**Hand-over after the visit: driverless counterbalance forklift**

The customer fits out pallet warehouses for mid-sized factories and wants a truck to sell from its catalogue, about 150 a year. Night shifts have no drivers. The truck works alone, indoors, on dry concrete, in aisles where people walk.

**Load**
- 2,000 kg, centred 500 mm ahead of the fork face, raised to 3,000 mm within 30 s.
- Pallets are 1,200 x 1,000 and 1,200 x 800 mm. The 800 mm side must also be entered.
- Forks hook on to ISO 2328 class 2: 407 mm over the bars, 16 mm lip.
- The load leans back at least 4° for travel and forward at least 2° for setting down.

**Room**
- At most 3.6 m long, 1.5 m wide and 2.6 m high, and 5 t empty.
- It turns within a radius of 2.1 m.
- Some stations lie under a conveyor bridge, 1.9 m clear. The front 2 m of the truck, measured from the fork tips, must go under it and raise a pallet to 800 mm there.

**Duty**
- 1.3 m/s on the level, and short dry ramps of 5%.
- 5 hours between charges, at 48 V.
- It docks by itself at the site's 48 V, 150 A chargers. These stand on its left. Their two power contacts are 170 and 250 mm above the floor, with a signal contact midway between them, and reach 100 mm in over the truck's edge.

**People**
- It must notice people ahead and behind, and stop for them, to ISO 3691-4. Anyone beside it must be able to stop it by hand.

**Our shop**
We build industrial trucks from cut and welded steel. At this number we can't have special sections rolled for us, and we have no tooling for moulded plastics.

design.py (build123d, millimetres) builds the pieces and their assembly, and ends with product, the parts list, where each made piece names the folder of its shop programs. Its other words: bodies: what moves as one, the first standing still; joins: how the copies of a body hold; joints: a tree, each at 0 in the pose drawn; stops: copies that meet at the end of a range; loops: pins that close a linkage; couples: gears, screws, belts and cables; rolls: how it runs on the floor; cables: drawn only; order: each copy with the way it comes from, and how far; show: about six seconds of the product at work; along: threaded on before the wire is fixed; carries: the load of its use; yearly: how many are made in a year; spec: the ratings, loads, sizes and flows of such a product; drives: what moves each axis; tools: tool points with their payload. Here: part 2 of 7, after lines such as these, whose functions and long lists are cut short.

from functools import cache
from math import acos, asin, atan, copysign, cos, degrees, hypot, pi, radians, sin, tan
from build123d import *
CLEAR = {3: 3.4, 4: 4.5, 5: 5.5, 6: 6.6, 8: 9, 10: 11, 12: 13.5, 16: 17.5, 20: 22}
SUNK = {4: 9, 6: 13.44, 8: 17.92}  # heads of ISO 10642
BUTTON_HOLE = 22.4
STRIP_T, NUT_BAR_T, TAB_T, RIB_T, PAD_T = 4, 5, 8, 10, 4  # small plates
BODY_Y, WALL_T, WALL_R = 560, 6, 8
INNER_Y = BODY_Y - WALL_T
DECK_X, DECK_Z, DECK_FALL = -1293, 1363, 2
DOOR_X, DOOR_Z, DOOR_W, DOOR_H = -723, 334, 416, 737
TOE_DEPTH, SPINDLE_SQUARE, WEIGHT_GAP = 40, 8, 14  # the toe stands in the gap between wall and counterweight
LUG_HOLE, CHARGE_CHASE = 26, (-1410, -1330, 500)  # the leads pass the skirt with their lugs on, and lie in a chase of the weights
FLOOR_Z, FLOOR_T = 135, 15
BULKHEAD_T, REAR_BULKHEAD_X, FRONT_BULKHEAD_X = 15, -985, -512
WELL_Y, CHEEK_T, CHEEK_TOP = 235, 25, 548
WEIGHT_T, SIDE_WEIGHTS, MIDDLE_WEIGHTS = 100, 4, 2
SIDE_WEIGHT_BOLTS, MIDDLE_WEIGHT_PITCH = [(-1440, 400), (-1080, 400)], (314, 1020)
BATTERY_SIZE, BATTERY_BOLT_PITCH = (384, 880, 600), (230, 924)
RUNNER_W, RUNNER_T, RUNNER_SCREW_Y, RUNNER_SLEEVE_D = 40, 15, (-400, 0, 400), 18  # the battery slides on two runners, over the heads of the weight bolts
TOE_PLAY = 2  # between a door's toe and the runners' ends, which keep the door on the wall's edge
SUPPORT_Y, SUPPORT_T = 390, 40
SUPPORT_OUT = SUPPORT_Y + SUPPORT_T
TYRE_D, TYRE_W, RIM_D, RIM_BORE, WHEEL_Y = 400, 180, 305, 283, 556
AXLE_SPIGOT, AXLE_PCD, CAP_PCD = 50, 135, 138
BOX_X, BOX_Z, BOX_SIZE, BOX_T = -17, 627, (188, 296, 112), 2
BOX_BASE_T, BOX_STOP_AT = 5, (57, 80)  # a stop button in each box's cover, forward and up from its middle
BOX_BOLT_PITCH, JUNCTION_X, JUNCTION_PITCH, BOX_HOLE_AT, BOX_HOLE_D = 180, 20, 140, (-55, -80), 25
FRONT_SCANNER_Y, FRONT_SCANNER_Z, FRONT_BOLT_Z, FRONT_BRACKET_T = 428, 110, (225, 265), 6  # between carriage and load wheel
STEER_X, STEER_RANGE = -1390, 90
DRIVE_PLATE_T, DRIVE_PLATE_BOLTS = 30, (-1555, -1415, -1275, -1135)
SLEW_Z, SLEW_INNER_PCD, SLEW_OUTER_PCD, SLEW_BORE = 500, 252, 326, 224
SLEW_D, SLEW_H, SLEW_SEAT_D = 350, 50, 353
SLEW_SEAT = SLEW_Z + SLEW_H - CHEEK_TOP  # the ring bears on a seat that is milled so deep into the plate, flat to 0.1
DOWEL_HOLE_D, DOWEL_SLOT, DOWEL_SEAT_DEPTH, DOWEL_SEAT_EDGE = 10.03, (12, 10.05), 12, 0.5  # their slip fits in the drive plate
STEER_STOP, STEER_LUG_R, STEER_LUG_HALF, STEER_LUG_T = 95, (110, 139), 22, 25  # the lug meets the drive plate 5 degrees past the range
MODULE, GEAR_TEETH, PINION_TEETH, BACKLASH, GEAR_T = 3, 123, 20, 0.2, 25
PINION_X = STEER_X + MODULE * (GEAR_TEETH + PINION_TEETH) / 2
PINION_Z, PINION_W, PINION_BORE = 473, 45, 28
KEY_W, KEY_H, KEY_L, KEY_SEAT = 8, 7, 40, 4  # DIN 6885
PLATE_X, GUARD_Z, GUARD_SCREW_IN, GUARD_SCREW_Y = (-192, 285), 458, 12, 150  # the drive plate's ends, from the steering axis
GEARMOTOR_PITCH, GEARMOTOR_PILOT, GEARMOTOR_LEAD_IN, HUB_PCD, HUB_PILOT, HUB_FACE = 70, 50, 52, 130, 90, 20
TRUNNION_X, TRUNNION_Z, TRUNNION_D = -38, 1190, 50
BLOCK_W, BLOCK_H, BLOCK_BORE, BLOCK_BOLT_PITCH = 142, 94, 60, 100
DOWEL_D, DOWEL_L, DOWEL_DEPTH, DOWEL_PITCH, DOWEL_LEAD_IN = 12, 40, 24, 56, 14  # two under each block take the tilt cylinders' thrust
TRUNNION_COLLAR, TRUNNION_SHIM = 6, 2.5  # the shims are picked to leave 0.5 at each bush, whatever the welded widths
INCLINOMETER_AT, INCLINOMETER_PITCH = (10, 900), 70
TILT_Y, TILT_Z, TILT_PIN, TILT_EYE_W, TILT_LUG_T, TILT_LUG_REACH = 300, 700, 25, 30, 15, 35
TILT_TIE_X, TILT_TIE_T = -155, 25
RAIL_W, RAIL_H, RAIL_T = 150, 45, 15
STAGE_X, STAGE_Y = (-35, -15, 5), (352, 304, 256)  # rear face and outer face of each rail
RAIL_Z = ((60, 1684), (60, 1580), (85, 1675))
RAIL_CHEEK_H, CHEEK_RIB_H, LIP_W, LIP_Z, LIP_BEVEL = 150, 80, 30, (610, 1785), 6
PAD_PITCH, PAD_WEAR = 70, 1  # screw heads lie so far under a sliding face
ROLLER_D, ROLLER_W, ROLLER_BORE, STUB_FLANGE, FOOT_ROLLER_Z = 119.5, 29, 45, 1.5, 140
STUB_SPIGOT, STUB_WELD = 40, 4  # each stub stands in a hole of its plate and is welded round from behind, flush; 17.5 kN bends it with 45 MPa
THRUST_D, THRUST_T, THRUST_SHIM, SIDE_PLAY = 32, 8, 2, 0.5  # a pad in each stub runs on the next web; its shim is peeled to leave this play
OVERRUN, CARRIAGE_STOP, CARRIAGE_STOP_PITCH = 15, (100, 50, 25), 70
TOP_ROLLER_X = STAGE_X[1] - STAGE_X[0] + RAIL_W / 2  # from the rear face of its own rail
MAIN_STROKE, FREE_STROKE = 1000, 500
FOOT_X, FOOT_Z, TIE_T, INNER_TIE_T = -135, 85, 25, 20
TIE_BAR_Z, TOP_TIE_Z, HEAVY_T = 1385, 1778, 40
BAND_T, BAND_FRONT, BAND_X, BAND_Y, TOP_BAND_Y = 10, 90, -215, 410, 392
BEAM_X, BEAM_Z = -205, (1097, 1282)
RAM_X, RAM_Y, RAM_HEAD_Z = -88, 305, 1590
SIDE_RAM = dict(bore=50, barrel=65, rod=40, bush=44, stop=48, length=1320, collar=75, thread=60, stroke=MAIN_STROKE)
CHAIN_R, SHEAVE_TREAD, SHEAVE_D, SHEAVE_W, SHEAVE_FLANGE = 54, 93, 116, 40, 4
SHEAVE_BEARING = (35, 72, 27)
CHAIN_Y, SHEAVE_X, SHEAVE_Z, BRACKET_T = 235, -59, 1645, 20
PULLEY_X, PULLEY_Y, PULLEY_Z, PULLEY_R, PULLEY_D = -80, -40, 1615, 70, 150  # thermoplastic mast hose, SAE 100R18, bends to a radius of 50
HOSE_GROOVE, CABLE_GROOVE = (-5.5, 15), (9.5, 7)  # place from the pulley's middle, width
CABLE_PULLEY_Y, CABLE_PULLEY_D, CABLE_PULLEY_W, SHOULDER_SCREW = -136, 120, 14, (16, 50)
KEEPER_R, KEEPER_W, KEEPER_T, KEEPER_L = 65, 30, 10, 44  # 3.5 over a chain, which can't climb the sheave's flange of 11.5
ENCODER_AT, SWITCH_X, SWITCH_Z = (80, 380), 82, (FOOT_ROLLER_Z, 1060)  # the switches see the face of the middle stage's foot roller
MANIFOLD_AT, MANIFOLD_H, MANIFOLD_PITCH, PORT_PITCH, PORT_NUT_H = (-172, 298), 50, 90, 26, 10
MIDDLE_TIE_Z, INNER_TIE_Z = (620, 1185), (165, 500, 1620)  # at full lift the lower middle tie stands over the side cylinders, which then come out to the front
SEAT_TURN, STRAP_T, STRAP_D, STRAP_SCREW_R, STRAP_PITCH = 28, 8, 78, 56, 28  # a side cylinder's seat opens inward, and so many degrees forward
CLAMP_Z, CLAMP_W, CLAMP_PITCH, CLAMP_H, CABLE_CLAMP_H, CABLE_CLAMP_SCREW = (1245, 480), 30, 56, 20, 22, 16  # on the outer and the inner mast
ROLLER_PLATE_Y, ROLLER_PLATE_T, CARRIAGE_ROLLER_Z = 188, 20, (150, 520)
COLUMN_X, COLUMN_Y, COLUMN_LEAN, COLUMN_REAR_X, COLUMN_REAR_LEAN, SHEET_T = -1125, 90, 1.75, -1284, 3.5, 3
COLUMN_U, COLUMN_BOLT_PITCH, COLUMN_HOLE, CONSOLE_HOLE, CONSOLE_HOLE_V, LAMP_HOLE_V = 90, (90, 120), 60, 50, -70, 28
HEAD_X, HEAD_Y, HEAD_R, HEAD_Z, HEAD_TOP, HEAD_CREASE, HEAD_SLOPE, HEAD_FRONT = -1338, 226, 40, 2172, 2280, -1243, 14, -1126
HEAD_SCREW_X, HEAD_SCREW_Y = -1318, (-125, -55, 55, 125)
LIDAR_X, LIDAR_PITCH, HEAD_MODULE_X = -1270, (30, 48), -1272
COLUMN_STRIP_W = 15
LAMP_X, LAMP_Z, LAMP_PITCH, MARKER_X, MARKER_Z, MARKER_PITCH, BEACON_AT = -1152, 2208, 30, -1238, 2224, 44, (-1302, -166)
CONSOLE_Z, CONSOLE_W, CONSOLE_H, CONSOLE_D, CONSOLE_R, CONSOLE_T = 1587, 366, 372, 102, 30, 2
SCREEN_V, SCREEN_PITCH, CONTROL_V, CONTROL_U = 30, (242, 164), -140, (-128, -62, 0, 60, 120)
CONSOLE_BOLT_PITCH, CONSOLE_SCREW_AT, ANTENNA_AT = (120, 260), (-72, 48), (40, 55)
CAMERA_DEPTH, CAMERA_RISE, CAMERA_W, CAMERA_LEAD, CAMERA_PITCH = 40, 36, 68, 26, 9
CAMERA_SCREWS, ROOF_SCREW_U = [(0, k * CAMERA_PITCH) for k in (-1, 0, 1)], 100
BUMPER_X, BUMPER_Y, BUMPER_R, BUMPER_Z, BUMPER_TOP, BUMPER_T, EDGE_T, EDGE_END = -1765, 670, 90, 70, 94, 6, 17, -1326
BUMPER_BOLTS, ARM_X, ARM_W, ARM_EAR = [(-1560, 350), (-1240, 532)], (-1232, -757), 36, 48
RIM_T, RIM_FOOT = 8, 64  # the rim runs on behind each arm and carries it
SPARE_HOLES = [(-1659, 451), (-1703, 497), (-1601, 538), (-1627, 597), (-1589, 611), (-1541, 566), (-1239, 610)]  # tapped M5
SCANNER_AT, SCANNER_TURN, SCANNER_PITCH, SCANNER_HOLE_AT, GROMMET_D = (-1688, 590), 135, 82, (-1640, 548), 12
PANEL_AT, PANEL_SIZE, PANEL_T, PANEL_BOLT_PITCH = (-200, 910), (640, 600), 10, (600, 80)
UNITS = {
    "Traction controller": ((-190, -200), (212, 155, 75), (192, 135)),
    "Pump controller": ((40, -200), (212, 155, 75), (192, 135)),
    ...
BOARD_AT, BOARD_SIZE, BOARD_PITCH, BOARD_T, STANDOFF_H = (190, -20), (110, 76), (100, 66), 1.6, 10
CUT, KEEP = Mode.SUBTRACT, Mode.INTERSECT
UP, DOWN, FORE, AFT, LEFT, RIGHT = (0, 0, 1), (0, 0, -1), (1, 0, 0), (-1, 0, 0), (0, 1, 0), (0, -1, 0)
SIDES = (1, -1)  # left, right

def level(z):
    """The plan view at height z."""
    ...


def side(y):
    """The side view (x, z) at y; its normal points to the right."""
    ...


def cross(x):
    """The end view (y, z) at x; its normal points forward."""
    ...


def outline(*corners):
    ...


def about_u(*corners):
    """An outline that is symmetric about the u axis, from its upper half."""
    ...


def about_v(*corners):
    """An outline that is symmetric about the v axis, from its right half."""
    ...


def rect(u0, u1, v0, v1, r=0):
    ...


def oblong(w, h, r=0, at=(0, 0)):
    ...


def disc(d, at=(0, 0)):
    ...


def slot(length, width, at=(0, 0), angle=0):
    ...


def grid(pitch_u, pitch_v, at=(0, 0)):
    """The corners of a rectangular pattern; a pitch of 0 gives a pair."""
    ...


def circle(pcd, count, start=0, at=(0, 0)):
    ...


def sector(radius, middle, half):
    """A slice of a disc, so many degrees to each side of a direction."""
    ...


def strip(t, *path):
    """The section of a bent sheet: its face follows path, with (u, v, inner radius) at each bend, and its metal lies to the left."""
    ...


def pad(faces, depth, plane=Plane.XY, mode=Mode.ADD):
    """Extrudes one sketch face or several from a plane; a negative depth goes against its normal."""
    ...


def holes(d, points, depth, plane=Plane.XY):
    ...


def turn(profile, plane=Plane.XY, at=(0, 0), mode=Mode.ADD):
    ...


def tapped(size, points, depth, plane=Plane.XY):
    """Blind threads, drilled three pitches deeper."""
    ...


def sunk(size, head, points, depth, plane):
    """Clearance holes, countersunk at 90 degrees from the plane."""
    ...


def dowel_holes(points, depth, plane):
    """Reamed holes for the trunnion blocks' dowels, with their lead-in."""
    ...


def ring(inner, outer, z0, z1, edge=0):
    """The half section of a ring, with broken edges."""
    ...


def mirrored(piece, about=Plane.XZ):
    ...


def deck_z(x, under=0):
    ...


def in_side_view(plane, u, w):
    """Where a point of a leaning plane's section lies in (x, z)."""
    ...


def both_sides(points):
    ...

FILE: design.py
def make_side_weight():
    inner, outer = WELL_Y + CHEEK_T + 8, INNER_Y - 12
    with BuildPart() as p:
        pad(outline((-1590, inner, 10), (REAR_BULKHEAD_X - 10, inner, 10), (REAR_BULKHEAD_X - 10, outer, 10), (-1455, outer, 40), (-1590, 435, 40)), WEIGHT_T)
        pad(rect(*CHARGE_CHASE, INNER_Y, 10), WEIGHT_T, mode=CUT)
        holes(CLEAR[20], SIDE_WEIGHT_BOLTS, WEIGHT_T)
    return p.part


def make_lower_weight():
    with BuildPart() as p:
        pad(oblong(DOOR_W - 18, 2 * (INNER_Y - WEIGHT_GAP), 10), WEIGHT_T)
        holes(CLEAR[20], grid(*MIDDLE_WEIGHT_PITCH), WEIGHT_T)
    return p.part


RUNNER_SCREWS = [(s * BATTERY_BOLT_PITCH[0] / 2, y) for s in SIDES for y in RUNNER_SCREW_Y]
RUNNER_L = 2 * (INNER_Y - WALL_T - TOE_PLAY)


def make_upper_weight():
    with BuildPart() as p:
        add(make_lower_weight())
        tapped(12, grid(*BATTERY_BOLT_PITCH), -26, level(WEIGHT_T))
        tapped(8, RUNNER_SCREWS, -20, level(WEIGHT_T))
    return p.part


def make_battery_runner():
    with BuildPart() as p:
        pad(oblong(RUNNER_W, RUNNER_L), RUNNER_T)
        holes(RUNNER_SLEEVE_D, grid(0, BATTERY_BOLT_PITCH[1]), RUNNER_T)
        sunk(8, SUNK[8] + 2 * PAD_WEAR, [(0, y) for y in RUNNER_SCREW_Y], RUNNER_T, level(RUNNER_T))
    return p.part


def make_panel():
    with BuildPart() as p:
        pad(oblong(*PANEL_SIZE, 10), -PANEL_T)
        holes(CLEAR[8], grid(*PANEL_BOLT_PITCH), -PANEL_T)
        holes(5, [point for at, _, pitch in UNITS.values() for point in grid(*pitch, at)], -PANEL_T)
        holes(3, grid(*BOARD_PITCH, BOARD_AT), -PANEL_T)
    return p.part


def make_relay_board():
    with BuildPart() as p:
        pad(oblong(*BOARD_SIZE), BOARD_T)
        holes(3.2, grid(*BOARD_PITCH), BOARD_T)
    return p.part


BOX_SCREWS = grid(0, 240, (-74, 0))


def make_box_base():
    """Stands on the mast support; x forward, y up, z outward."""
    width, height, depth = BOX_SIZE[0] - 2 * BOX_T - 6, BOX_SIZE[1], BOX_SIZE[2] - BOX_T
    path = [(height / 2 - 42, depth), (height / 2, depth, BOX_BASE_T), (height / 2, 0, BOX_BASE_T)]
    with BuildPart() as p:
        pad(strip(BOX_BASE_T, *[(-c[0], *c[1:]) for c in path], *path[::-1]), width, cross(-width / 2))
        holes(CLEAR[10], grid(0, BOX_BOLT_PITCH), BOX_BASE_T)
        holes(BOX_HOLE_D, both_sides([BOX_HOLE_AT]), BOX_BASE_T)
        holes(4, grid(0, JUNCTION_PITCH, (JUNCTION_X, 0)), BOX_BASE_T)
        holes(5, BOX_SCREWS, -BOX_BASE_T, level(depth))
        holes(30, [(68, 66)], height + 2, side(height / 2 + 1))
    return p.part


@cache
def make_right_box_cover():
    width, height, depth = BOX_SIZE
    with BuildPart() as p:
        pad(strip(BOX_T, (width / 2, 0), (width / 2, depth, 2), (-width / 2, depth, 2), (-width / 2, 0)), height, side(height / 2))
        holes(CLEAR[5], BOX_SCREWS, -BOX_T, level(depth))
        holes(BUTTON_HOLE, [BOX_STOP_AT], -BOX_T, level(depth))
        holes(8, [(122, 67), (12, 67)], BOX_T, cross(-width / 2))
    return p.part


def make_left_box_cover():
    return mirrored(make_right_box_cover())


# ---------------------------------------------------------------- bumper

RIM_X, RIM_Y, RIM_R = BUMPER_X + EDGE_T, BUMPER_Y - EDGE_T, BUMPER_R - EDGE_T
SCANNERS = [Pos(SCANNER_AT[0], s * SCANNER_AT[1], BUMPER_TOP) * Rot(0, 0, s * SCANNER_TURN) for s in SIDES]
BUMPER_POST = ring(0, 40, 0, FLOOR_Z - BUMPER_TOP)
ARM_Y = RIM_Y + SHEET_T


def round_the_back(t, x, y, r, end):
    return strip(t, (end, y), (x, y, r - t), (x, -y, r - t), (end, -y))


def make_bumper_deck():
    arm = ARM_Y - ARM_W
    with BuildPart() as p:
        pad(about_u((RIM_X, RIM_Y, RIM_R), (ARM_X[0], RIM_Y), (ARM_X[0], arm), (-1185, arm), (-1185, 480, 10), (-1290, 480, 10), (-1290, 612, 10), (-1465, 612, 60),
                    (-1580, 505, 30), (-1580, 400, 10), (-1530, 400, 10), (-1530, 300, 10), (-1612, 300, 20)), BUMPER_T)
        holes(CLEAR[12], both_sides(BUMPER_BOLTS), BUMPER_T)
        holes(5, [tuple((at * Pos(*point)).position)[:2] for at in SCANNERS for point in grid(0, SCANNER_PITCH, (8, 0))], BUMPER_T)
        holes(5, both_sides(SPARE_HOLES), BUMPER_T)
        holes(GROMMET_D, both_sides([SCANNER_HOLE_AT]), BUMPER_T)
    return p.part


def make_bumper_rim():
    with BuildPart() as p:
        pad(round_the_back(RIM_T, RIM_X, RIM_Y, RIM_R, ARM_X[1] - ARM_EAR - 5), BUMPER_TOP - BUMPER_T - RIM_FOOT)
    return p.part


def make_safety_edge():
    with BuildPart() as p:
        pad(round_the_back(EDGE_T, BUMPER_X, BUMPER_Y, BUMPER_R, EDGE_END), BUMPER_TOP - BUMPER_Z)
        fillet(p.faces().sort_by(Axis.Z)[-1].edges(), 3)
    return p.part


@cache
def make_left_bumper_arm():
    rear, front = ARM_X
    with BuildPart() as p:
        pad(strip(SHEET_T, (ARM_Y, RIM_FOOT), (ARM_Y, BUMPER_TOP, 3), (ARM_Y - ARM_W, BUMPER_TOP)), front - rear, cross(rear))
        pad(rect(front - ARM_EAR, front + 1, ARM_Y - 9, ARM_Y + 1), 40, level(BUMPER_Z - 10), CUT)
        holes(6.6, [(front - 14, RIM_Y - 21)], -SHEET_T, level(BUMPER_TOP))
        holes(5.5, [(x, BUMPER_Z + 3) for x in (rear + 40, rear + 220, front - 62)], SHEET_T, side(ARM_Y))
    return p.part


def make_right_bumper_arm():
    return mirrored(make_left_bumper_arm())


def make_bumper_post():
    with BuildPart() as p:
        turn(BUMPER_POST)
        holes(12, [(0, 0)], FLOOR_Z - BUMPER_TOP)
    return p.part


def make_scanner_guard():
    with BuildPart() as p:
        pad(strip(SHEET_T, (33, 88), (-36, 88, 3), (-36, 0, 3), (33, 0)), 100, side(50))
        pad([rect(-40, -10, s * 33, s * 51) for s in SIDES], 90, mode=CUT)
        pad([rect(-11, 34, s * 33, s * 51) for s in SIDES], 20, level(70), CUT)
        holes(CLEAR[5], grid(0, SCANNER_PITCH, (8, 0)), SHEET_T)
        holes(CLEAR[4], grid(44, 0, (0, 24)), SHEET_T, cross(-36))
    return p.part


def make_front_bracket():
    """x from the scanner's middle, y up from its sole. It stands on a mast support's front edge, and has bolt holes for either side"""
    bolts = [(SUPPORT_Y + SUPPORT_T / 2 - FRONT_SCANNER_Y, z - FRONT_SCANNER_Z) for z in FRONT_BOLT_Z]
    with BuildPart() as p:
        pad(rect(-30, 30, 4, bolts[1][1] + 14, 4), FRONT_BRACKET_T)
        holes(CLEAR[8], bolts + [(-u, v) for u, v in bolts], FRONT_BRACKET_T)
        sunk(4, SUNK[4], grid(44, 0, (0, 21)), FRONT_BRACKET_T, Plane((0, 0, 0), x_dir=AFT, z_dir=DOWN))
    return p.part


# ---------------------------------------------------------------- tower

COLUMN = Plane((COLUMN_X, 0, deck_z(COLUMN_X)), x_dir=(cos(radians(COLUMN_LEAN)), 0, sin(radians(COLUMN_LEAN))), z_dir=(-sin(radians(COLUMN_LEAN)), 0, cos(radians(COLUMN_LEAN))))
column_rear_x = lambda z: COLUMN_REAR_X + (z - DECK_Z) * tan(radians(COLUMN_REAR_LEAN))
CONSOLE = Plane((column_rear_x(CONSOLE_Z), 0, CONSOLE_Z), x_dir=RIGHT, z_dir=(-cos(radians(COLUMN_REAR_LEAN)), 0, sin(radians(COLUMN_REAR_LEAN))))
CONSOLE_FACE = CONSOLE_D + SHEET_T
SCREEN_WINDOW = oblong(226, 148, 4, (0, SCREEN_V))
HEAD_WALLS = [Plane((0, HEAD_Y, 0), x_dir=AFT, z_dir=LEFT), Plane((0, -HEAD_Y, 0), x_dir=FORE, z_dir=RIGHT), Plane((HEAD_X, 0, 0), x_dir=RIGHT, z_dir=AFT)]
LAMPS = [wall.location * Pos(u, LAMP_Z) for wall, u in zip(HEAD_WALLS, (-LAMP_X, LAMP_X, 0))]
MARKERS = [wall.location * Pos(u, MARKER_Z) for wall, u in zip(HEAD_WALLS, (-MARKER_X, MARKER_X))]
head_top_z = lambda x: HEAD_TOP - (x - HEAD_CREASE) * tan(radians(HEAD_SLOPE))


def make_column():
    height = (HEAD_Z - COLUMN.origin.Z) / cos(radians(COLUMN_LEAN))
    foot = [in_side_view(COLUMN, 5, 0.9), in_side_view(COLUMN, -12, 0.9), (COLUMN_REAR_X, deck_z(COLUMN_REAR_X))]
    head = [(column_rear_x(HEAD_Z), HEAD_Z), in_side_view(COLUMN, -12, height), in_side_view(COLUMN, 5, height)]
    with BuildPart() as p:
        pad(strip(SHEET_T, (-170, -COLUMN_Y), (0, -COLUMN_Y, 6), (0, COLUMN_Y, 6), (-170, COLUMN_Y)), height + 10, COLUMN)
        pad(outline(*foot, *head), 2 * COLUMN_Y + 2, side(COLUMN_Y + 1), KEEP)
    return p.part


def make_column_back():
    along = lambda z: (z - CONSOLE_Z) / cos(radians(COLUMN_REAR_LEAN))
    with BuildPart() as p:
        pad(rect(SHEET_T - COLUMN_Y, COLUMN_Y - SHEET_T, along(DECK_Z + 0.5), along(HEAD_Z - 0.2)), -WALL_T)
        holes(6, grid(*CONSOLE_BOLT_PITCH), -WALL_T)
        holes(CONSOLE_HOLE, [(0, CONSOLE_HOLE_V)], -WALL_T)
    return p.part


COLUMN_STRIP_V = (CONSOLE_H / 2 + 4, (HEAD_Z - CONSOLE_Z) / cos(radians(COLUMN_REAR_LEAN)) - 1)


def make_column_strip():
    with BuildPart() as p:
        pad(rect(-COLUMN_STRIP_W / 2, COLUMN_STRIP_W / 2, *COLUMN_STRIP_V), SHEET_T)
    return p.part


def make_column_foot():
    half = COLUMN_Y - SHEET_T
    with BuildPart() as p:
        pad(about_u((163, half, 9), (17, half)), TAB_T)
        holes(COLUMN_HOLE, [(COLUMN_U, 0)], TAB_T)
        holes(8, grid(*COLUMN_BOLT_PITCH, (COLUMN_U, 0)), TAB_T)
    return p.part


def make_head_band():
    ear = -1057
    profile = outline((HEAD_X - 1, HEAD_Z), (-1262, HEAD_Z), (ear, 2150, 22), (ear, 2236, 16), (HEAD_FRONT, head_top_z(HEAD_FRONT)), (HEAD_CREASE, HEAD_TOP), (HEAD_X - 1, HEAD_TOP))
    with BuildPart() as p:
        pad(strip(SHEET_T, (ear, HEAD_Y), (HEAD_X, HEAD_Y, HEAD_R - SHEET_T), (HEAD_X, -HEAD_Y, HEAD_R - SHEET_T), (ear, -HEAD_Y)), 150, level(2140))
        pad(profile, 2 * HEAD_Y + 2, side(HEAD_Y + 1), KEEP)
        for at in LAMPS:
            holes(CLEAR[4], grid(LAMP_PITCH, 0), -SHEET_T, Plane(at))
            holes(GROMMET_D, [(0, LAMP_HOLE_V)], -SHEET_T, Plane(at))
        for at in MARKERS:
            holes(CLEAR[4], grid(MARKER_PITCH, 0), -SHEET_T, Plane(at))
            holes(10, [(0, 0)], -SHEET_T, Plane(at))
    return p.part


def head_plan(gap):
    inset = SHEET_T + gap
    return about_u((HEAD_FRONT + 1, HEAD_Y - inset), (HEAD_X + inset, HEAD_Y - inset, HEAD_R - inset))


def make_head_floor():
    with BuildPart() as p:
        pad(head_plan(0), SHEET_T)
        pad(oblong(60, 120, 15, (-1192, 0)), SHEET_T, mode=CUT)
        holes(BUTTON_HOLE, [BEACON_AT], SHEET_T)
        holes(4, grid(0, JUNCTION_PITCH, (HEAD_MODULE_X, 0)), SHEET_T)
    return p.part


def make_head_rail():
    with BuildPart() as p:
        pad(rect(HEAD_X + SHEET_T, HEAD_SCREW_X + 10, -150, 150), NUT_BAR_T)
        holes(4, [(HEAD_SCREW_X, y) for y in HEAD_SCREW_Y], NUT_BAR_T)
    return p.part


def make_head_lid():
    slope = Plane((HEAD_CREASE, 0, HEAD_TOP), x_dir=(cos(radians(HEAD_SLOPE)), 0, -sin(radians(HEAD_SLOPE))), z_dir=(sin(radians(HEAD_SLOPE)), 0, cos(radians(HEAD_SLOPE))))
    with BuildPart() as p:
        pad(strip(SHEET_T, (HEAD_FRONT, HEAD_Z + SHEET_T), (HEAD_FRONT, head_top_z(HEAD_FRONT), 3), (HEAD_CREASE, HEAD_TOP, 3), (HEAD_X, HEAD_TOP)), 2 * HEAD_Y, side(HEAD_Y))
        pad(head_plan(0.5), 120, level(HEAD_Z), KEEP)
        pad(rect(14, 46, -76, 76, 2), -SHEET_T, slope, CUT)
        holes(CLEAR[4], [(HEAD_SCREW_X, y) for y in HEAD_SCREW_Y], -SHEET_T, level(HEAD_TOP))
        holes(CLEAR[3], grid(*LIDAR_PITCH, (LIDAR_X, 0)), -SHEET_T, level(HEAD_TOP))
    return p.part


CONSOLE_ROOF = Plane((0, CONSOLE_H / 2, 0), x_dir=AFT, z_dir=LEFT)


def make_console_band():
    """x to the right, y up the column, z toward the operator."""
    w, h, r = CONSOLE_W / 2, CONSOLE_H / 2, CONSOLE_R - CONSOLE_T
    with BuildPart() as p:
        pad(strip(CONSOLE_T, (0.3, -h), (w, -h, r), (w, h, r), (-w, h, r), (-w, -h, r), (-0.3, -h)), CONSOLE_D)
        holes(CLEAR[5], [CONSOLE_SCREW_AT], CONSOLE_W, cross(-w))
        holes(8.4, [ANTENNA_AT], CONSOLE_W, cross(-w))
        holes(CLEAR[4], grid(40, 0, (0, CAMERA_DEPTH)), -CONSOLE_T, CONSOLE_ROOF)
        holes(GROMMET_D, [(0, CAMERA_DEPTH - CAMERA_LEAD)], -CONSOLE_T, CONSOLE_ROOF)
        holes(CLEAR[5], grid(2 * ROOF_SCREW_U, 0, (0, CONSOLE_SCREW_AT[1])), -CONSOLE_T, CONSOLE_ROOF)
    return p.part


def make_console_face():
    with BuildPart() as p:
        pad(oblong(CONSOLE_W, CONSOLE_H, CONSOLE_R), SHEET_T)
        pad(SCREEN_WINDOW, SHEET_T, mode=CUT)
        holes(CLEAR[4], grid(*SCREEN_PITCH, (0, SCREEN_V)), SHEET_T)
        holes(BUTTON_HOLE, [(u, CONTROL_V) for u in CONTROL_U], SHEET_T)
    return p.part


def make_console_bezel():
    with BuildPart() as p:
        pad(oblong(322, 252, 12, (0, SCREEN_V)), STRIP_T)
        pad(SCREEN_WINDOW, STRIP_T, mode=CUT)
        holes(CLEAR[4], grid(*SCREEN_PITCH, (0, SCREEN_V)), STRIP_T)
    return p.part


def make_console_back():
    inset = CONSOLE_T + 0.8
    with BuildPart() as p:
        pad(oblong(CONSOLE_W - 2 * inset, CONSOLE_H - 2 * inset, CONSOLE_R - inset), SHEET_T)
        holes(CLEAR[6], grid(*CONSOLE_BOLT_PITCH), SHEET_T)
        holes(CONSOLE_HOLE, [(0, CONSOLE_HOLE_V)], SHEET_T)
    return p.part


def make_console_tab():
    with BuildPart() as p:
        pad(outline((-25, SHEET_T - CONSOLE_SCREW_AT[1]), (25, SHEET_T - CONSOLE_SCREW_AT[1]), (25, 14, 8), (-25, 14, 8)), NUT_BAR_T)
        holes(5, [(0, 0)], NUT_BAR_T)
    return p.part


def make_camera_bracket():
    half, top = CAMERA_W / 2 + CONSOLE_T, CAMERA_RISE + CAMERA_PITCH + 7
    with BuildPart() as p:
        pad(strip(CONSOLE_T, (-half, top), (-half, 0, 2), (half, 0, 2), (half, top)), 26, side(13))
        holes(CLEAR[4], grid(40, 0), CONSOLE_T)
        holes(CLEAR[4], [(u, v + CAMERA_RISE) for u, v in CAMERA_SCREWS], 2 * half, cross(-half))
    return p.part


# ---------------------------------------------------------------- wheels and steering

# Load wheel, z outward from the tyre's middle. Seats for two 32212 bearings (60 x 110) and an 80 x 110 seal
WHEEL_BEARING, CONE_W, BEARING_CUP_W = (60, 110, 29.75), 28, 24  # ISO 355: bore, outside and width T; widths B and C

HUB_D, HUB_Z, WEB_Z, SHOULDER_Z, RIM_Z = 156, (-66, 58), (-25, -5), (-24, 14), 88
CUP_SEAT, CONE_SET_BACK = WHEEL_BEARING[1] - 0.04, WHEEL_BEARING[2] - CONE_W
HUB_BORE = [(112, HUB_Z[1]), (CUP_SEAT, HUB_Z[1] - 1), (CUP_SEAT, SHOULDER_Z[1]), (100, SHOULDER_Z[1]), (100, SHOULDER_Z[0]), (CUP_SEAT, SHOULDER_Z[0]), (CUP_SEAT, HUB_Z[0] + 1), (112, HUB_Z[0])]
WHEEL_SPACER = ring(WHEEL_BEARING[0] + 1, 73, SHOULDER_Z[0] - CONE_SET_BACK, SHOULDER_Z[1] + CONE_SET_BACK)
WHEEL_HOLES = circle(202, 3, 40) + circle(220, 3, 21)
CAST_DRAFT = tan(radians(1.5))
AXLE_FLANGE_Z = SUPPORT_OUT - WHEEL_Y
AXLE_SHOULDER_Z, AXLE_NUT_Z = SHOULDER_Z[0] - WHEEL_BEARING[2], SHOULDER_Z[1] + WHEEL_BEARING[2]
STUB_AXLE = [(0, AXLE_FLANGE_Z - 30), (AXLE_SPIGOT - 2.1, AXLE_FLANGE_Z - 30), (AXLE_SPIGOT - 0.1, AXLE_FLANGE_Z - 29), (AXLE_SPIGOT - 0.1, AXLE_FLANGE_Z), (168, AXLE_FLANGE_Z), (168, AXLE_FLANGE_Z + 25),
             (96, AXLE_FLANGE_Z + 25), (80, AXLE_FLANGE_Z + 33), (80, AXLE_SHOULDER_Z - 1), (76, AXLE_SHOULDER_Z), (60, AXLE_SHOULDER_Z), (60, AXLE_NUT_Z - 2), (58, AXLE_NUT_Z - 1), (52, AXLE_NUT_Z - 1), (52, AXLE_NUT_Z + 3),
             (55, AXLE_NUT_Z + 3), (55, AXLE_NUT_Z + 16), (52, AXLE_NUT_Z + 17.5), (0, AXLE_NUT_Z + 17.5)]
HUB_CAP = [(100, 0), (HUB_D, 0), (HUB_D, 7), (HUB_D - 2, 8), (122, 8), (122, 17), (114, 21), (0, 21), (0, 14), (100, 14)]


def rim_and_web(web, inner, stock=0):
    """The half section of a cast rim round its web, from the web's inner diameter; stock is left for turning."""
    low, high, top = *web, RIM_Z + stock
    bore = lambda z: RIM_BORE - 2 * CAST_DRAFT * (RIM_Z - abs(z))
    outside = [(RIM_D + 2 * stock, -top), (RIM_D + 2 * stock + 2 * CAST_DRAFT * (top + low), low), (RIM_D + 2 * stock, top)] if stock else [(RIM_D - 4, -top), (RIM_D, 4 - top), (RIM_D, top - 4), (RIM_D - 4, top)]
    return [(inner, low), (bore(low), low, 8), (bore(top), -top), *outside, (bore(top), top), (bore(high), high, 8), (inner, high)]


def load_wheel_casting(stock=0):
    low, high = WEB_Z
    ends = (HUB_Z[0] - stock, HUB_Z[1] + stock)
    hub = lambda z: HUB_D + 2 * CAST_DRAFT * (min(HUB_Z[1] - z, z - HUB_Z[0]) if z != high else HUB_Z[1] - z)
    rib = lambda z, inner, half: level(z) * Wire.make_polygon([(inner, -half), (RIM_BORE / 2 + 3, -half), (RIM_BORE / 2 + 3, half), (inner, half)])
    with BuildPart() as p:
        turn([(0, ends[0]), (hub(ends[0]), ends[0]), (hub(low), low, 8), *rim_and_web(WEB_Z, 0, stock)[1:-1], (hub(high), high, 8), (hub(ends[1]), ends[1]), (0, ends[1])])
        disc_wheel, ribs = p.part, [Rot(0, 0, 60 * k) * Solid.make_loft([rib(high - 1, 116, 8), rib(74, 132, 5)], ruled=True) for k in range(6)]
        add(ribs)
        fillet(new_edges(disc_wheel, *ribs, combined=p.part), 3)
    return p.part


def make_load_wheel():
    with BuildPart() as p:
        add(load_wheel_casting())
        turn([(0, HUB_Z[1]), *HUB_BORE, (0, HUB_Z[0])], mode=CUT)
        holes(22, WHEEL_HOLES, WEB_Z[1] - WEB_Z[0], level(WEB_Z[0]))
        tapped(6, circle(CAP_PCD, 3, 15), -14, level(HUB_Z[1]))
    return p.part


DRIVE_WEB, DRIVE_PAD_D, RIM_BOLTS = (3 - HUB_FACE, -3), 170, circle(HUB_PCD, 8)


def drive_rim_casting(stock=0):
    (low, high), (back, front) = DRIVE_WEB, (-HUB_FACE - stock, stock)
    seat = lambda z: DRIVE_PAD_D + 4 * min(z + HUB_FACE, -z)
    hole = HUB_PILOT - 2 * stock
    middle = [(hole, front), (hole - stock, low), (hole, back)] if stock else [(hole, front), (hole, back)]
    return turned_piece([*middle, (seat(back), back), *rim_and_web(DRIVE_WEB, seat(low), stock), (seat(front), front)])


def make_drive_rim():
    with BuildPart() as p:
        add(drive_rim_casting())
        holes(CLEAR[16], RIM_BOLTS, -HUB_FACE)
    return p.part


def make_stub_axle():
    with BuildPart() as p:
        turn(STUB_AXLE)
        holes(16, circle(AXLE_PCD, 6), 25, level(AXLE_FLANGE_Z))
    return p.part


def make_wheel_spacer():  # 41.5 between the cones, and ground to suit for an end play of 0.05
    return turned_piece(WHEEL_SPACER)


def make_hub_cap():
    with BuildPart() as p:
        turn(HUB_CAP)
        holes(CLEAR[6], circle(CAP_PCD, 3, 15), 8)
    return p.part


def gear_outline(teeth):
    """Involute teeth of 20 degrees, one centred on the x axis."""
    pitch, base = MODULE * teeth / 2, MODULE * teeth / 2 * cos(radians(20))
    root, tip = pitch - 1.25 * MODULE, pitch + MODULE
    involute = lambda r: tan(acos(min(base / r, 1))) - acos(min(base / r, 1))
    half = lambda r: (pi * MODULE / 2 - BACKLASH) / (2 * pitch) + involute(pitch) - involute(r)
    start, edges = max(root, base), []
    for k in range(teeth):
        at = lambda r, s, tooth=k: Vector(r * cos(2 * pi * tooth / teeth + s * half(r)), r * sin(2 * pi * tooth / teeth + s * half(r)))
        edges += [Edge.make_three_point_arc(at(start, s), at((start + tip) / 2, s), at(tip, s)) for s in SIDES]
        edges += [Edge.make_line(at(root, s), at(start, s)) for s in SIDES if start > root]
        edges += [Edge.make_line(at(tip, -1), at(tip, 1)), Edge.make_line(at(root, 1), at(root, -1, k + 1))]
    return Face(Wire.combine(edges)[0])


SLEW_BOLTS, OUTER_BOLTS, RING_DOWELS = circle(SLEW_INNER_PCD, 12, 15), circle(SLEW_OUTER_PCD, 12, 15), circle(SLEW_OUTER_PCD, 2, 90)
LUG_BOLTS = SLEW_BOLTS[5:7]


def ring_gear_blank(rim, bore=SLEW_BORE):
    with BuildPart() as p:
        pad(rim, GEAR_T)
        holes(bore, [(0, 0)], GEAR_T)
        holes(CLEAR[10], SLEW_BOLTS, GEAR_T)
    return p.part


def make_ring_gear():  # its bore and the slewing ring's share the gearbox's pilot
    return ring_gear_blank(gear_outline(GEAR_TEETH))


KEYWAY_TO = PINION_BORE / 2 - KEY_SEAT + KEY_H + 0.3


def pinion_bore(stock=0):
    lead_in = 0.6 + stock / 2
    return [(PINION_BORE + 1.2, PINION_W), (PINION_BORE - stock, PINION_W - lead_in), (PINION_BORE - stock, lead_in), (PINION_BORE + 1.2, 0)]


def make_pinion():
    with BuildPart() as p:
        pad(gear_outline(PINION_TEETH), PINION_W)
        turn([(0, 0), (0, PINION_W), *pinion_bore()], mode=CUT)
        pad(rect(0, KEYWAY_TO, -KEY_W / 2, KEY_W / 2), PINION_W, mode=CUT)
    return p.part


GUARD_SCREWS = both_sides([(PLATE_X[0] + GUARD_SCREW_IN, GUARD_SCREW_Y), (PLATE_X[1] - GUARD_SCREW_IN, GUARD_SCREW_Y)])


def make_steering_lug():
    with BuildPart() as p:
        pad(sector(STEER_LUG_R[1], 180, STEER_LUG_HALF), STEER_LUG_T)
        holes(2 * STEER_LUG_R[0], [(0, 0)], STEER_LUG_T)
        holes(CLEAR[10], LUG_BOLTS, STEER_LUG_T)
    return p.part


def drive_plate_blank(pilot=GEARMOTOR_PILOT):
    """The ends of its opening's wide part stop the steering lug"""
    with BuildPart() as p:
        pad(rect(*PLATE_X, -WELL_Y - CHEEK_T, WELL_Y + CHEEK_T, 10), DRIVE_PLATE_T)
        holes(2 * STEER_LUG_R[0] - 8, [(0, 0)], DRIVE_PLATE_T)
        pad(sector(STEER_LUG_R[1] + 3, 180, STEER_LUG_HALF + STEER_STOP), DRIVE_PLATE_T, mode=CUT)
        holes(CLEAR[10], OUTER_BOLTS, DRIVE_PLATE_T)
        holes(CLEAR[12], both_sides([(x - STEER_X, WELL_Y + CHEEK_T / 2) for x in DRIVE_PLATE_BOLTS]), DRIVE_PLATE_T)
        turn([(0, 0), (pilot, 0), (pilot, DRIVE_PLATE_T - (GEARMOTOR_LEAD_IN - pilot) / 2), (GEARMOTOR_LEAD_IN, DRIVE_PLATE_T), (0, DRIVE_PLATE_T)], at=(PINION_X - STEER_X, 0), mode=CUT)
        holes(8, grid(GEARMOTOR_PITCH, GEARMOTOR_PITCH, (PINION_X - STEER_X, 0)), DRIVE_PLATE_T)
        tapped(6, GUARD_SCREWS, -12, level(DRIVE_PLATE_T))
    return p.part


def make_drive_plate():
    """One dowel of the slewing ring enters a hole, the other a slot that points at it. Both are cut in one set-up with the gearmotor's pilot and set the gears' distance"""
    with BuildPart() as p:
        add(drive_plate_blank())
        holes(SLEW_SEAT_D, [(0, 0)], SLEW_SEAT)
        pad([disc(DOWEL_HOLE_D, RING_DOWELS[0]), slot(*DOWEL_SLOT, RING_DOWELS[1], 90)], DOWEL_SEAT_DEPTH, level(SLEW_SEAT), CUT)
        chamfer(p.edges(Select.LAST).group_by(Axis.Z)[0], DOWEL_SEAT_EDGE)
    return p.part


def gear_guard(edge):
    """Half of the tray under the steering gears, drawn forward from the axis; it hangs over the plate's edge."""
    wall, top, half = edge + 4 + SHEET_T, CHEEK_TOP + DRIVE_PLATE_T + SHEET_T, WELL_Y - 2
    with BuildPart() as p:
        pad(strip(SHEET_T, (0.5, GUARD_Z), (wall, GUARD_Z, 3), (wall, top, 3), (edge - 23, top)), 2 * half, side(half))
        holes(SLEW_INNER_PCD + 36, [(0, 0)], SHEET_T, level(GUARD_Z))
        holes(CLEAR[6], both_sides([(edge - GUARD_SCREW_IN, GUARD_SCREW_Y)]), -SHEET_T, level(top))
    return p.part


def make_rear_gear_guard():
    return gear_guard(-PLATE_X[0])


def make_front_gear_guard():
    return gear_guard(PLATE_X[1])


# ---------------------------------------------------------------- tilt

SIDE_PLATE_OUT = STAGE_Y[0] + TIE_T
TRUNNION = [(0, 2 - TIE_T), (TRUNNION_D - 2.4, 2 - TIE_T), (TRUNNION_D - 0.4, 3 - TIE_T), (TRUNNION_D - 0.4, 0), (72, 0), (72, TRUNNION_COLLAR), (TRUNNION_D - 0.15, TRUNNION_COLLAR), (TRUNNION_D - 0.15, 45), (TRUNNION_D - 3, 46.5), (0, 46.5)]
TRUNNION_BUSH = [(TRUNNION_D + 2, -4), (72, -4), (72, 0), (BLOCK_BORE + 0.05, 0), (BLOCK_BORE + 0.05, 33), (BLOCK_BORE - 1, 34), (TRUNNION_D + 1, 34), (TRUNNION_D, 33.5), (TRUNNION_D, -3)]
CLEVIS_W = TILT_EYE_W + 1 + 2 * TILT_LUG_T
TILT_PIN_SECTION = [(0, -5), (33, -5), (34, -4.5), (34, 0), (TILT_PIN - 0.1, 0), (TILT_PIN - 0.1, CLEVIS_W + 0.3), (23.9, CLEVIS_W + 0.3), (23.9, CLEVIS_W + 1.6), (TILT_PIN - 0.1, CLEVIS_W + 1.6),
                    (TILT_PIN - 0.1, CLEVIS_W + 4), (TILT_PIN - 2.1, CLEVIS_W + 5), (0, CLEVIS_W + 5)]  # groove for DIN 471 25


def turned_piece(profile):
    with BuildPart() as p:
        turn(profile)
    return p.part


def make_trunnion():
    return turned_piece(TRUNNION)


def make_trunnion_bush():
    with BuildPart() as p:
        turn(TRUNNION_BUSH)
        holes(4, [(0, SUPPORT_T / 2)], 2 * BLOCK_BORE, side(BLOCK_BORE))  # for the grease
    return p.part


def make_trunnion_block():
    top = Plane((0, BLOCK_H / 2, 0), x_dir=FORE, z_dir=LEFT)
    with BuildPart() as p:
        pad(oblong(BLOCK_W, BLOCK_H), SUPPORT_T)
        holes(BLOCK_BORE, [(0, 0)], SUPPORT_T)
        holes(CLEAR[16], grid(BLOCK_BOLT_PITCH, 0, (0, -SUPPORT_T / 2)), -BLOCK_H, top)
        holes(6, [(0, -SUPPORT_T / 2)], -BLOCK_H / 2, top)
        dowel_holes(grid(DOWEL_PITCH, 0, (0, -SUPPORT_T / 2)), DOWEL_L - DOWEL_DEPTH + 2, top.offset(-BLOCK_H))
    return p.part


def make_tilt_lug():
    with BuildPart() as p:
        pad(outline((-TILT_LUG_REACH, -50), (28, -32, 24), (28, 32, 24), (-TILT_LUG_REACH, 50)), TILT_LUG_T)
        holes(TILT_PIN, [(0, 0)], TILT_LUG_T)
    return p.part


def make_tilt_pin():
    return turned_piece(TILT_PIN_SECTION)


def make_tilt_tie():
    with BuildPart() as p:
        pad(oblong(2 * STAGE_Y[0], 160), TILT_TIE_T)
    return p.part


def make_tilt_arm():
    with BuildPart() as p:
        pad(about_u((60, 60, 20), (TILT_TIE_X - 10, 90, 5)), BRACKET_T)
    return p.part


def make_trunnion_plate():
    with BuildPart() as p:
        pad(outline((-225, BEAM_Z[0] - 8, 10), (100, BEAM_Z[0] - 8, 10), (100, 1245, 55), (-60, 1292, 300), (-225, 1304, 26)), TIE_T)
        holes(TRUNNION_D, [(TRUNNION_X, TRUNNION_Z)], TIE_T)
    return p.part


def make_trunnion_beam():
    with BuildPart() as p:
        pad(rect(-STAGE_Y[0], STAGE_Y[0], *BEAM_Z), BRACKET_T)
    return p.part


# ---------------------------------------------------------------- mast

FOOT_ROLLER_X = RAIL_W / 2 - (STAGE_X[1] - STAGE_X[0])  # from the rear face of its own rail
ROLLER_LANE = STAGE_Y[0] - RAIL_T - STAGE_Y[1]  # from web to web
STUB_END, THRUST_Z = STUB_FLANGE + ROLLER_W - 1, ROLLER_LANE - SIDE_PLAY - THRUST_T
THRUST_SEAT, STUB_THREAD = THRUST_Z - THRUST_SHIM, 16
ROLLER_STUB = [(0, -RAIL_T), (STUB_SPIGOT - 0.1 - 2 * STUB_WELD, -RAIL_T), (STUB_SPIGOT - 0.1, STUB_WELD - RAIL_T), (STUB_SPIGOT - 0.1, 0), (60, 0), (60, STUB_FLANGE), (ROLLER_BORE + 0.02, STUB_FLANGE),
               (ROLLER_BORE + 0.02, STUB_END - 1), (ROLLER_BORE - 2, STUB_END), (THRUST_D + 1.2, STUB_END), (THRUST_D + 0.2, STUB_END - 0.5), (THRUST_D + 0.2, THRUST_SEAT), (0, THRUST_SEAT)]
THRUST_PAD = [(0, 0), (THRUST_D - 1, 0), (THRUST_D, 0.5), (THRUST_D, THRUST_T - 1), (THRUST_D - 2, THRUST_T), (0, THRUST_T)]
CHEEK_Z = [high + RAIL_CHEEK_H / 2 for _, high in RAIL_Z]
CARRIAGE_STOP_Z = CARRIAGE_ROLLER_Z[1] + 2 * FREE_STROKE + round(ROLLER_D / 2) + OVERRUN + CARRIAGE_STOP[1] / 2
# The lips are bevelled on both faces and welded right through, from both faces in turn. Rail and lip are then pressed straight both ways, before the ties go on, and the stage is gauged
# and straightened once more after its last weld: the shop has no rolled J section
LIP_HALF = [(RAIL_T / 2 - LIP_BEVEL, -LIP_W / 2), (RAIL_T / 2, LIP_BEVEL - LIP_W / 2), (RAIL_T / 2, LIP_W / 2)]


def rail(stage):
    """A left rail: x from its rear face, y from its web's back, z from the floor. Rolled channel with even walls"""
    low, high = RAIL_Z[stage]
    with BuildPart() as p:
        pad(outline((0, 0), (RAIL_W, 0), (RAIL_W, -RAIL_H), (RAIL_W - RAIL_T, -RAIL_H), (RAIL_W - RAIL_T, -RAIL_T), (RAIL_T, -RAIL_T), (RAIL_T, -RAIL_H), (0, -RAIL_H)), high - low, level(low))
        if stage:
            holes(STUB_SPIGOT, [(FOOT_ROLLER_X, FOOT_ROLLER_Z)], RAIL_T, side(0))
        else:
            holes(13.5, [(80, 1604)], RAIL_T, side(0))
        if stage == 2:
            holes(12, grid(CARRIAGE_STOP_PITCH, 0, (RAIL_W / 2, CARRIAGE_STOP_Z)), RAIL_T, side(0))
    return p.part


def make_left_outer_rail():
    with BuildPart() as p:
        add(rail(0))
        holes(12, [(SWITCH_X - STAGE_X[0], z) for z in SWITCH_Z], RAIL_T, side(0))
    return p.part


def make_right_outer_rail():
    with BuildPart() as p:
        add(mirrored(rail(0)))
        holes(6, grid(0, 130, (ENCODER_AT[0] - STAGE_X[0], ENCODER_AT[1])), -RAIL_T, side(0))
        holes(5, grid(0, INCLINOMETER_PITCH, (INCLINOMETER_AT[0] - STAGE_X[0], INCLINOMETER_AT[1])), -RAIL_T, side(0))
    return p.part


def make_left_middle_rail():
    return rail(1)


def make_right_middle_rail():
    return mirrored(rail(1))


def make_left_inner_rail():
    return rail(2)


def make_right_inner_rail():
    return mirrored(rail(2))


def make_rail_cheek():
    """Carries the web on past the front flange's end, where the top roller stands."""
    with BuildPart() as p:
        pad(about_u((RAIL_W, RAIL_CHEEK_H / 2), (0, RAIL_CHEEK_H / 2)), RAIL_T)
        holes(STUB_SPIGOT, [(TOP_ROLLER_X, 0)], RAIL_T)
    return p.part


def make_middle_cheek():
    """Carries the middle rail's web on to the top of its lip."""
    with BuildPart() as p:
        pad(rect(0, RAIL_W, RAIL_Z[1][1], LIP_Z[1]), RAIL_T)
        holes(STUB_SPIGOT, [(TOP_ROLLER_X, CHEEK_Z[1])], RAIL_T)
    return p.part


def make_cheek_rib():
    with BuildPart() as p:
        pad(oblong(RAIL_T, RAIL_H - RAIL_T), CHEEK_RIB_H)
    return p.part


def make_rail_horn():
    with BuildPart() as p:
        pad(oblong(RAIL_H - RAIL_T, RAIL_CHEEK_H), RAIL_T)
        holes(4, grid(0, PAD_PITCH), RAIL_T)
    return p.part


def make_wear_pad():
    with BuildPart() as p:
        pad(oblong(22, 100, 2), PAD_T)
        sunk(4, SUNK[4] + 2 * PAD_WEAR, grid(0, PAD_PITCH), PAD_T, level(PAD_T))
    return p.part


def make_rail_lip():
    with BuildPart() as p:
        pad(about_v(*LIP_HALF), LIP_Z[1] - LIP_Z[0])
    return p.part


def make_roller_stub():
    with BuildPart() as p:
        turn(ROLLER_STUB)
        tapped(6, [(0, 0)], -STUB_THREAD, level(THRUST_SEAT))
    return p.part


def make_thrust_pad():
    with BuildPart() as p:
        turn(THRUST_PAD)
        sunk(6, SUNK[6] + 2 * PAD_WEAR, [(0, 0)], THRUST_T, level(THRUST_T))
    return p.part


def make_carriage_stop():  # the carriage's upper rollers meet these two if it is pushed past its travel
    width, height, t = CARRIAGE_STOP
    with BuildPart() as p:
        pad(oblong(width, height, 3), t)
        holes(CLEAR[12], grid(CARRIAGE_STOP_PITCH, 0), t)
    return p.part


def make_chain_keeper():
    with BuildPart() as p:
        pad(oblong(KEEPER_W, KEEPER_T), KEEPER_L)
    return p.part


def make_mast_foot():
    with BuildPart() as p:
        pad(rect(FOOT_X, STAGE_X[0], -STAGE_Y[0], STAGE_Y[0]), TIE_T)
        holes(CLEAR[12], both_sides([(RAM_X, RAM_Y)]), TIE_T)
    return p.part


def make_foot_gusset():  # takes the cylinder's thrust from the foot into the rail
    with BuildPart() as p:
        pad(outline((FOOT_X, FOOT_Z - TIE_T), (60, FOOT_Z - TIE_T, 10), (60, 200, 20), (STAGE_X[0] - 10, 200, 20), (FOOT_X, FOOT_Z + 10, 10)), BRACKET_T)
    return p.part


SEAT_WAYS = [Vector(sin(radians(SEAT_TURN)), -s * cos(radians(SEAT_TURN))) for s in SIDES]
STRAPS = [Plane((RAM_X, s * RAM_Y, HEAVY_T), x_dir=-way, z_dir=UP) for s, way in zip(SIDES, SEAT_WAYS)]
STRAP_SCREWS = grid(0, STRAP_PITCH, (STRAP_SCREW_R, 0))


def make_tie_bar():
    """Its ends pass outside the side cylinders' open seats, and are welded to the rails and along the bands."""
    rail_in, seat = STAGE_Y[0] - RAIL_H, SIDE_RAM["barrel"] + 4
    inside = band_flank(BAND_FRONT, (BAND_X, BAND_Y)).offset(-BAND_T)
    along_band = [tuple(inside.from_local_coords((u, 0)))[:2] for u in (110, 262)]
    with BuildPart() as p:
        pad(about_u((-90, RAM_Y), (STAGE_X[0], rail_in + 6), (STAGE_X[0], STAGE_Y[0]), (along_band[0][0], STAGE_Y[0]), *along_band, (BEAM_X, STAGE_Y[0] + 10)), HEAVY_T)
        pad([disc(10, at) for at in both_sides([(STAGE_X[0], STAGE_Y[0])])], HEAVY_T, mode=CUT)  # reliefs at the rails' corners
        for strap in STRAPS:
            pad(slot(150 + seat, seat, (-75, 0)), -HEAVY_T, strap, CUT)
            tapped(8, STRAP_SCREWS, -16, strap)
        holes(CLEAR[16], both_sides([(SHEAVE_X - CHAIN_R, CHAIN_Y)]), HEAVY_T)
        holes(40, [(PULLEY_X - PULLEY_R, PULLEY_Y)], HEAVY_T)
        tapped(6, both_sides(grid(0, MANIFOLD_PITCH, MANIFOLD_AT)), 14)
    return p.part


def make_barrel_strap():  # holds a side cylinder in its open seat, and comes out with it
    with BuildPart() as p:
        pad([disc(STRAP_D), rect(0, STRAP_SCREW_R + 11, -25, 25, 8)], STRAP_T)
        holes(SIDE_RAM["barrel"] + 1, [(0, 0)], STRAP_T)
        holes(CLEAR[8], STRAP_SCREWS, STRAP_T)
    return p.part


def make_top_tie():
    with BuildPart() as p:
        pad(about_u((-160, STAGE_Y[0], 25), (110, STAGE_Y[0]), (110, STAGE_Y[0] + 26), (-238, 432, 90)), HEAVY_T)
    return p.part


def make_tie_post():
    with BuildPart() as p:
        pad(rect(261, 313, TIE_BAR_Z + HEAVY_T, TOP_TIE_Z), BRACKET_T)
    return p.part


def band_flank(front, corner):
    """The outer face of a band's flank, which flares from the rail to its rear corner: u from the front end, v up."""
    tip = Vector(front, STAGE_Y[0] + BAND_T)
    along = (Vector(*corner) - tip).normalized()
    return Plane(tip, x_dir=along, z_dir=(along.Y, -along.X, 0))


@cache
def make_left_band():
    low, high, corner = 1366, 1492, (BAND_X, BAND_Y)
    flank = band_flank(BAND_FRONT, corner)
    with BuildPart() as p:
        pad(strip(BAND_T, tuple(flank.origin)[:2], (*corner, 30), (BAND_X, 330)), high - low, level(low))
        pad(outline((165, TIE_BAR_Z), (240, TIE_BAR_Z), (254, low), (340, low), (340, high), (313, high, 12), (313, TOP_TIE_Z), (261, TOP_TIE_Z), (254, 1500, 40), (165, TIE_BAR_Z + HEAVY_T + 3)), BAND_T, cross(BAND_X))
        pad(outline((0, low), (0, 1328), (245, low)), -BAND_T, flank)
        pad(outline((0, high), (0, 1414), (245, high)), -BAND_T, flank, CUT)
    return p.part


def make_right_band():
    return mirrored(make_left_band())


@cache
def make_left_top_band():
    low, corner = 1674, (BEAM_X + BRACKET_T + 2, TOP_BAND_Y)
    flank = band_flank(110, corner)
    with BuildPart() as p:
        pad(strip(BAND_T, tuple(flank.origin)[:2], (*corner, 25), (corner[0], 275)), TOP_TIE_Z - low, level(low))
        pad(outline((0, low), (0, 1622, 18), (215, low)), -BAND_T, flank)
        pad(slot(84, 44, (110 - STAGE_X[0] - TOP_ROLLER_X, RAIL_Z[0][1] + RAIL_CHEEK_H / 2 + 20), 90), -BAND_T, flank, CUT)
    return p.part


def make_right_top_band():
    return mirrored(make_left_top_band())


def middle_tie(rear, front):
    """A cross tie of the middle mast; it is cranked back to pass the chains."""
    inner, outer = STAGE_Y[1] - RAIL_H, STAGE_Y[1]
    return [(front, inner, 8), (STAGE_X[1], inner), (STAGE_X[1], outer), *rear]


def make_middle_tie():
    with BuildPart() as p:
        pad(about_u(*middle_tie([(-44, STAGE_Y[1]), (-44, 276), (-84, 240)], -36)), TIE_T)
    return p.part


def make_middle_top_tie():
    with BuildPart() as p:
        pad(about_u(*middle_tie([(-157, STAGE_Y[1], 20)], -90)), HEAVY_T)
        pad([disc(36, at) for at in both_sides([(RAM_X, RAM_Y)])], HEAVY_T, mode=CUT)
    return p.part


def make_sheave_bracket():
    with BuildPart() as p:
        pad(outline((-122, RAM_HEAD_Z), (-45, RAM_HEAD_Z, 10), (-45, RAM_HEAD_Z - 100, 10), (STAGE_X[1], RAM_HEAD_Z - 100), (STAGE_X[1], TOP_TIE_Z), (-122, TOP_TIE_Z)), BRACKET_T)
        holes(SHEAVE_BEARING[0], [(SHEAVE_X, SHEAVE_Z)], BRACKET_T)
    return p.part


def make_pulley_hanger():
    with BuildPart() as p:
        pad(outline((-157, TOP_TIE_Z), (PULLEY_X - 34, PULLEY_Z - 34, 25), (-38, PULLEY_Z - 34, 25), (-38, PULLEY_Z + 40), (-90, TOP_TIE_Z)), BRACKET_T)
        holes(SHEAVE_BEARING[0], [(PULLEY_X, PULLEY_Z)], BRACKET_T)
    return p.part


def make_ram_head():
    inner = STAGE_Y[1] - RAIL_H + BRACKET_T - RAM_Y
    with BuildPart() as p:
        pad(outline((-34, inner), (34, inner), (34, 32, 25), (-34, 32, 25)), HEAVY_T)
        holes(CLEAR[12], [(0, 0)], HEAVY_T)
    return p.part


INNER_FRONT = STAGE_X[2] + RAIL_T  # the inner ties' front face
HOSE_Y, CABLE_Y = PULLEY_Y - HOSE_GROOVE[0], PULLEY_Y - CABLE_GROOVE[0]
CLAMP_SCREWS = grid(CLAMP_PITCH, 0)


def make_inner_tie():
    with BuildPart() as p:
        pad(oblong(2 * (STAGE_Y[2] - RAIL_H), 110), INNER_TIE_T)
    return p.part


def make_clamp_tie():  # the inner mast's second tie, which carries the clamps of hose and cable
    v = CLAMP_Z[1] - INNER_TIE_Z[1]
    with BuildPart() as p:
        add(make_inner_tie())
        holes(6, [*grid(CLAMP_PITCH, 0, (PULLEY_Y, v)), (CABLE_PULLEY_Y - CABLE_CLAMP_SCREW, v)], INNER_TIE_T)
    return p.part


CLAMP_PAD_T = PULLEY_X - PULLEY_R - CLAMP_H / 2 - BEAM_X - BRACKET_T


def make_clamp_pad():  # on the trunnion beam, under the hose pulley's rear edge
    with BuildPart() as p:
        pad(oblong(CLAMP_PITCH + 44, CLAMP_W + 14, 4), CLAMP_PAD_T)
        holes(6, CLAMP_SCREWS, CLAMP_PAD_T)
    return p.part
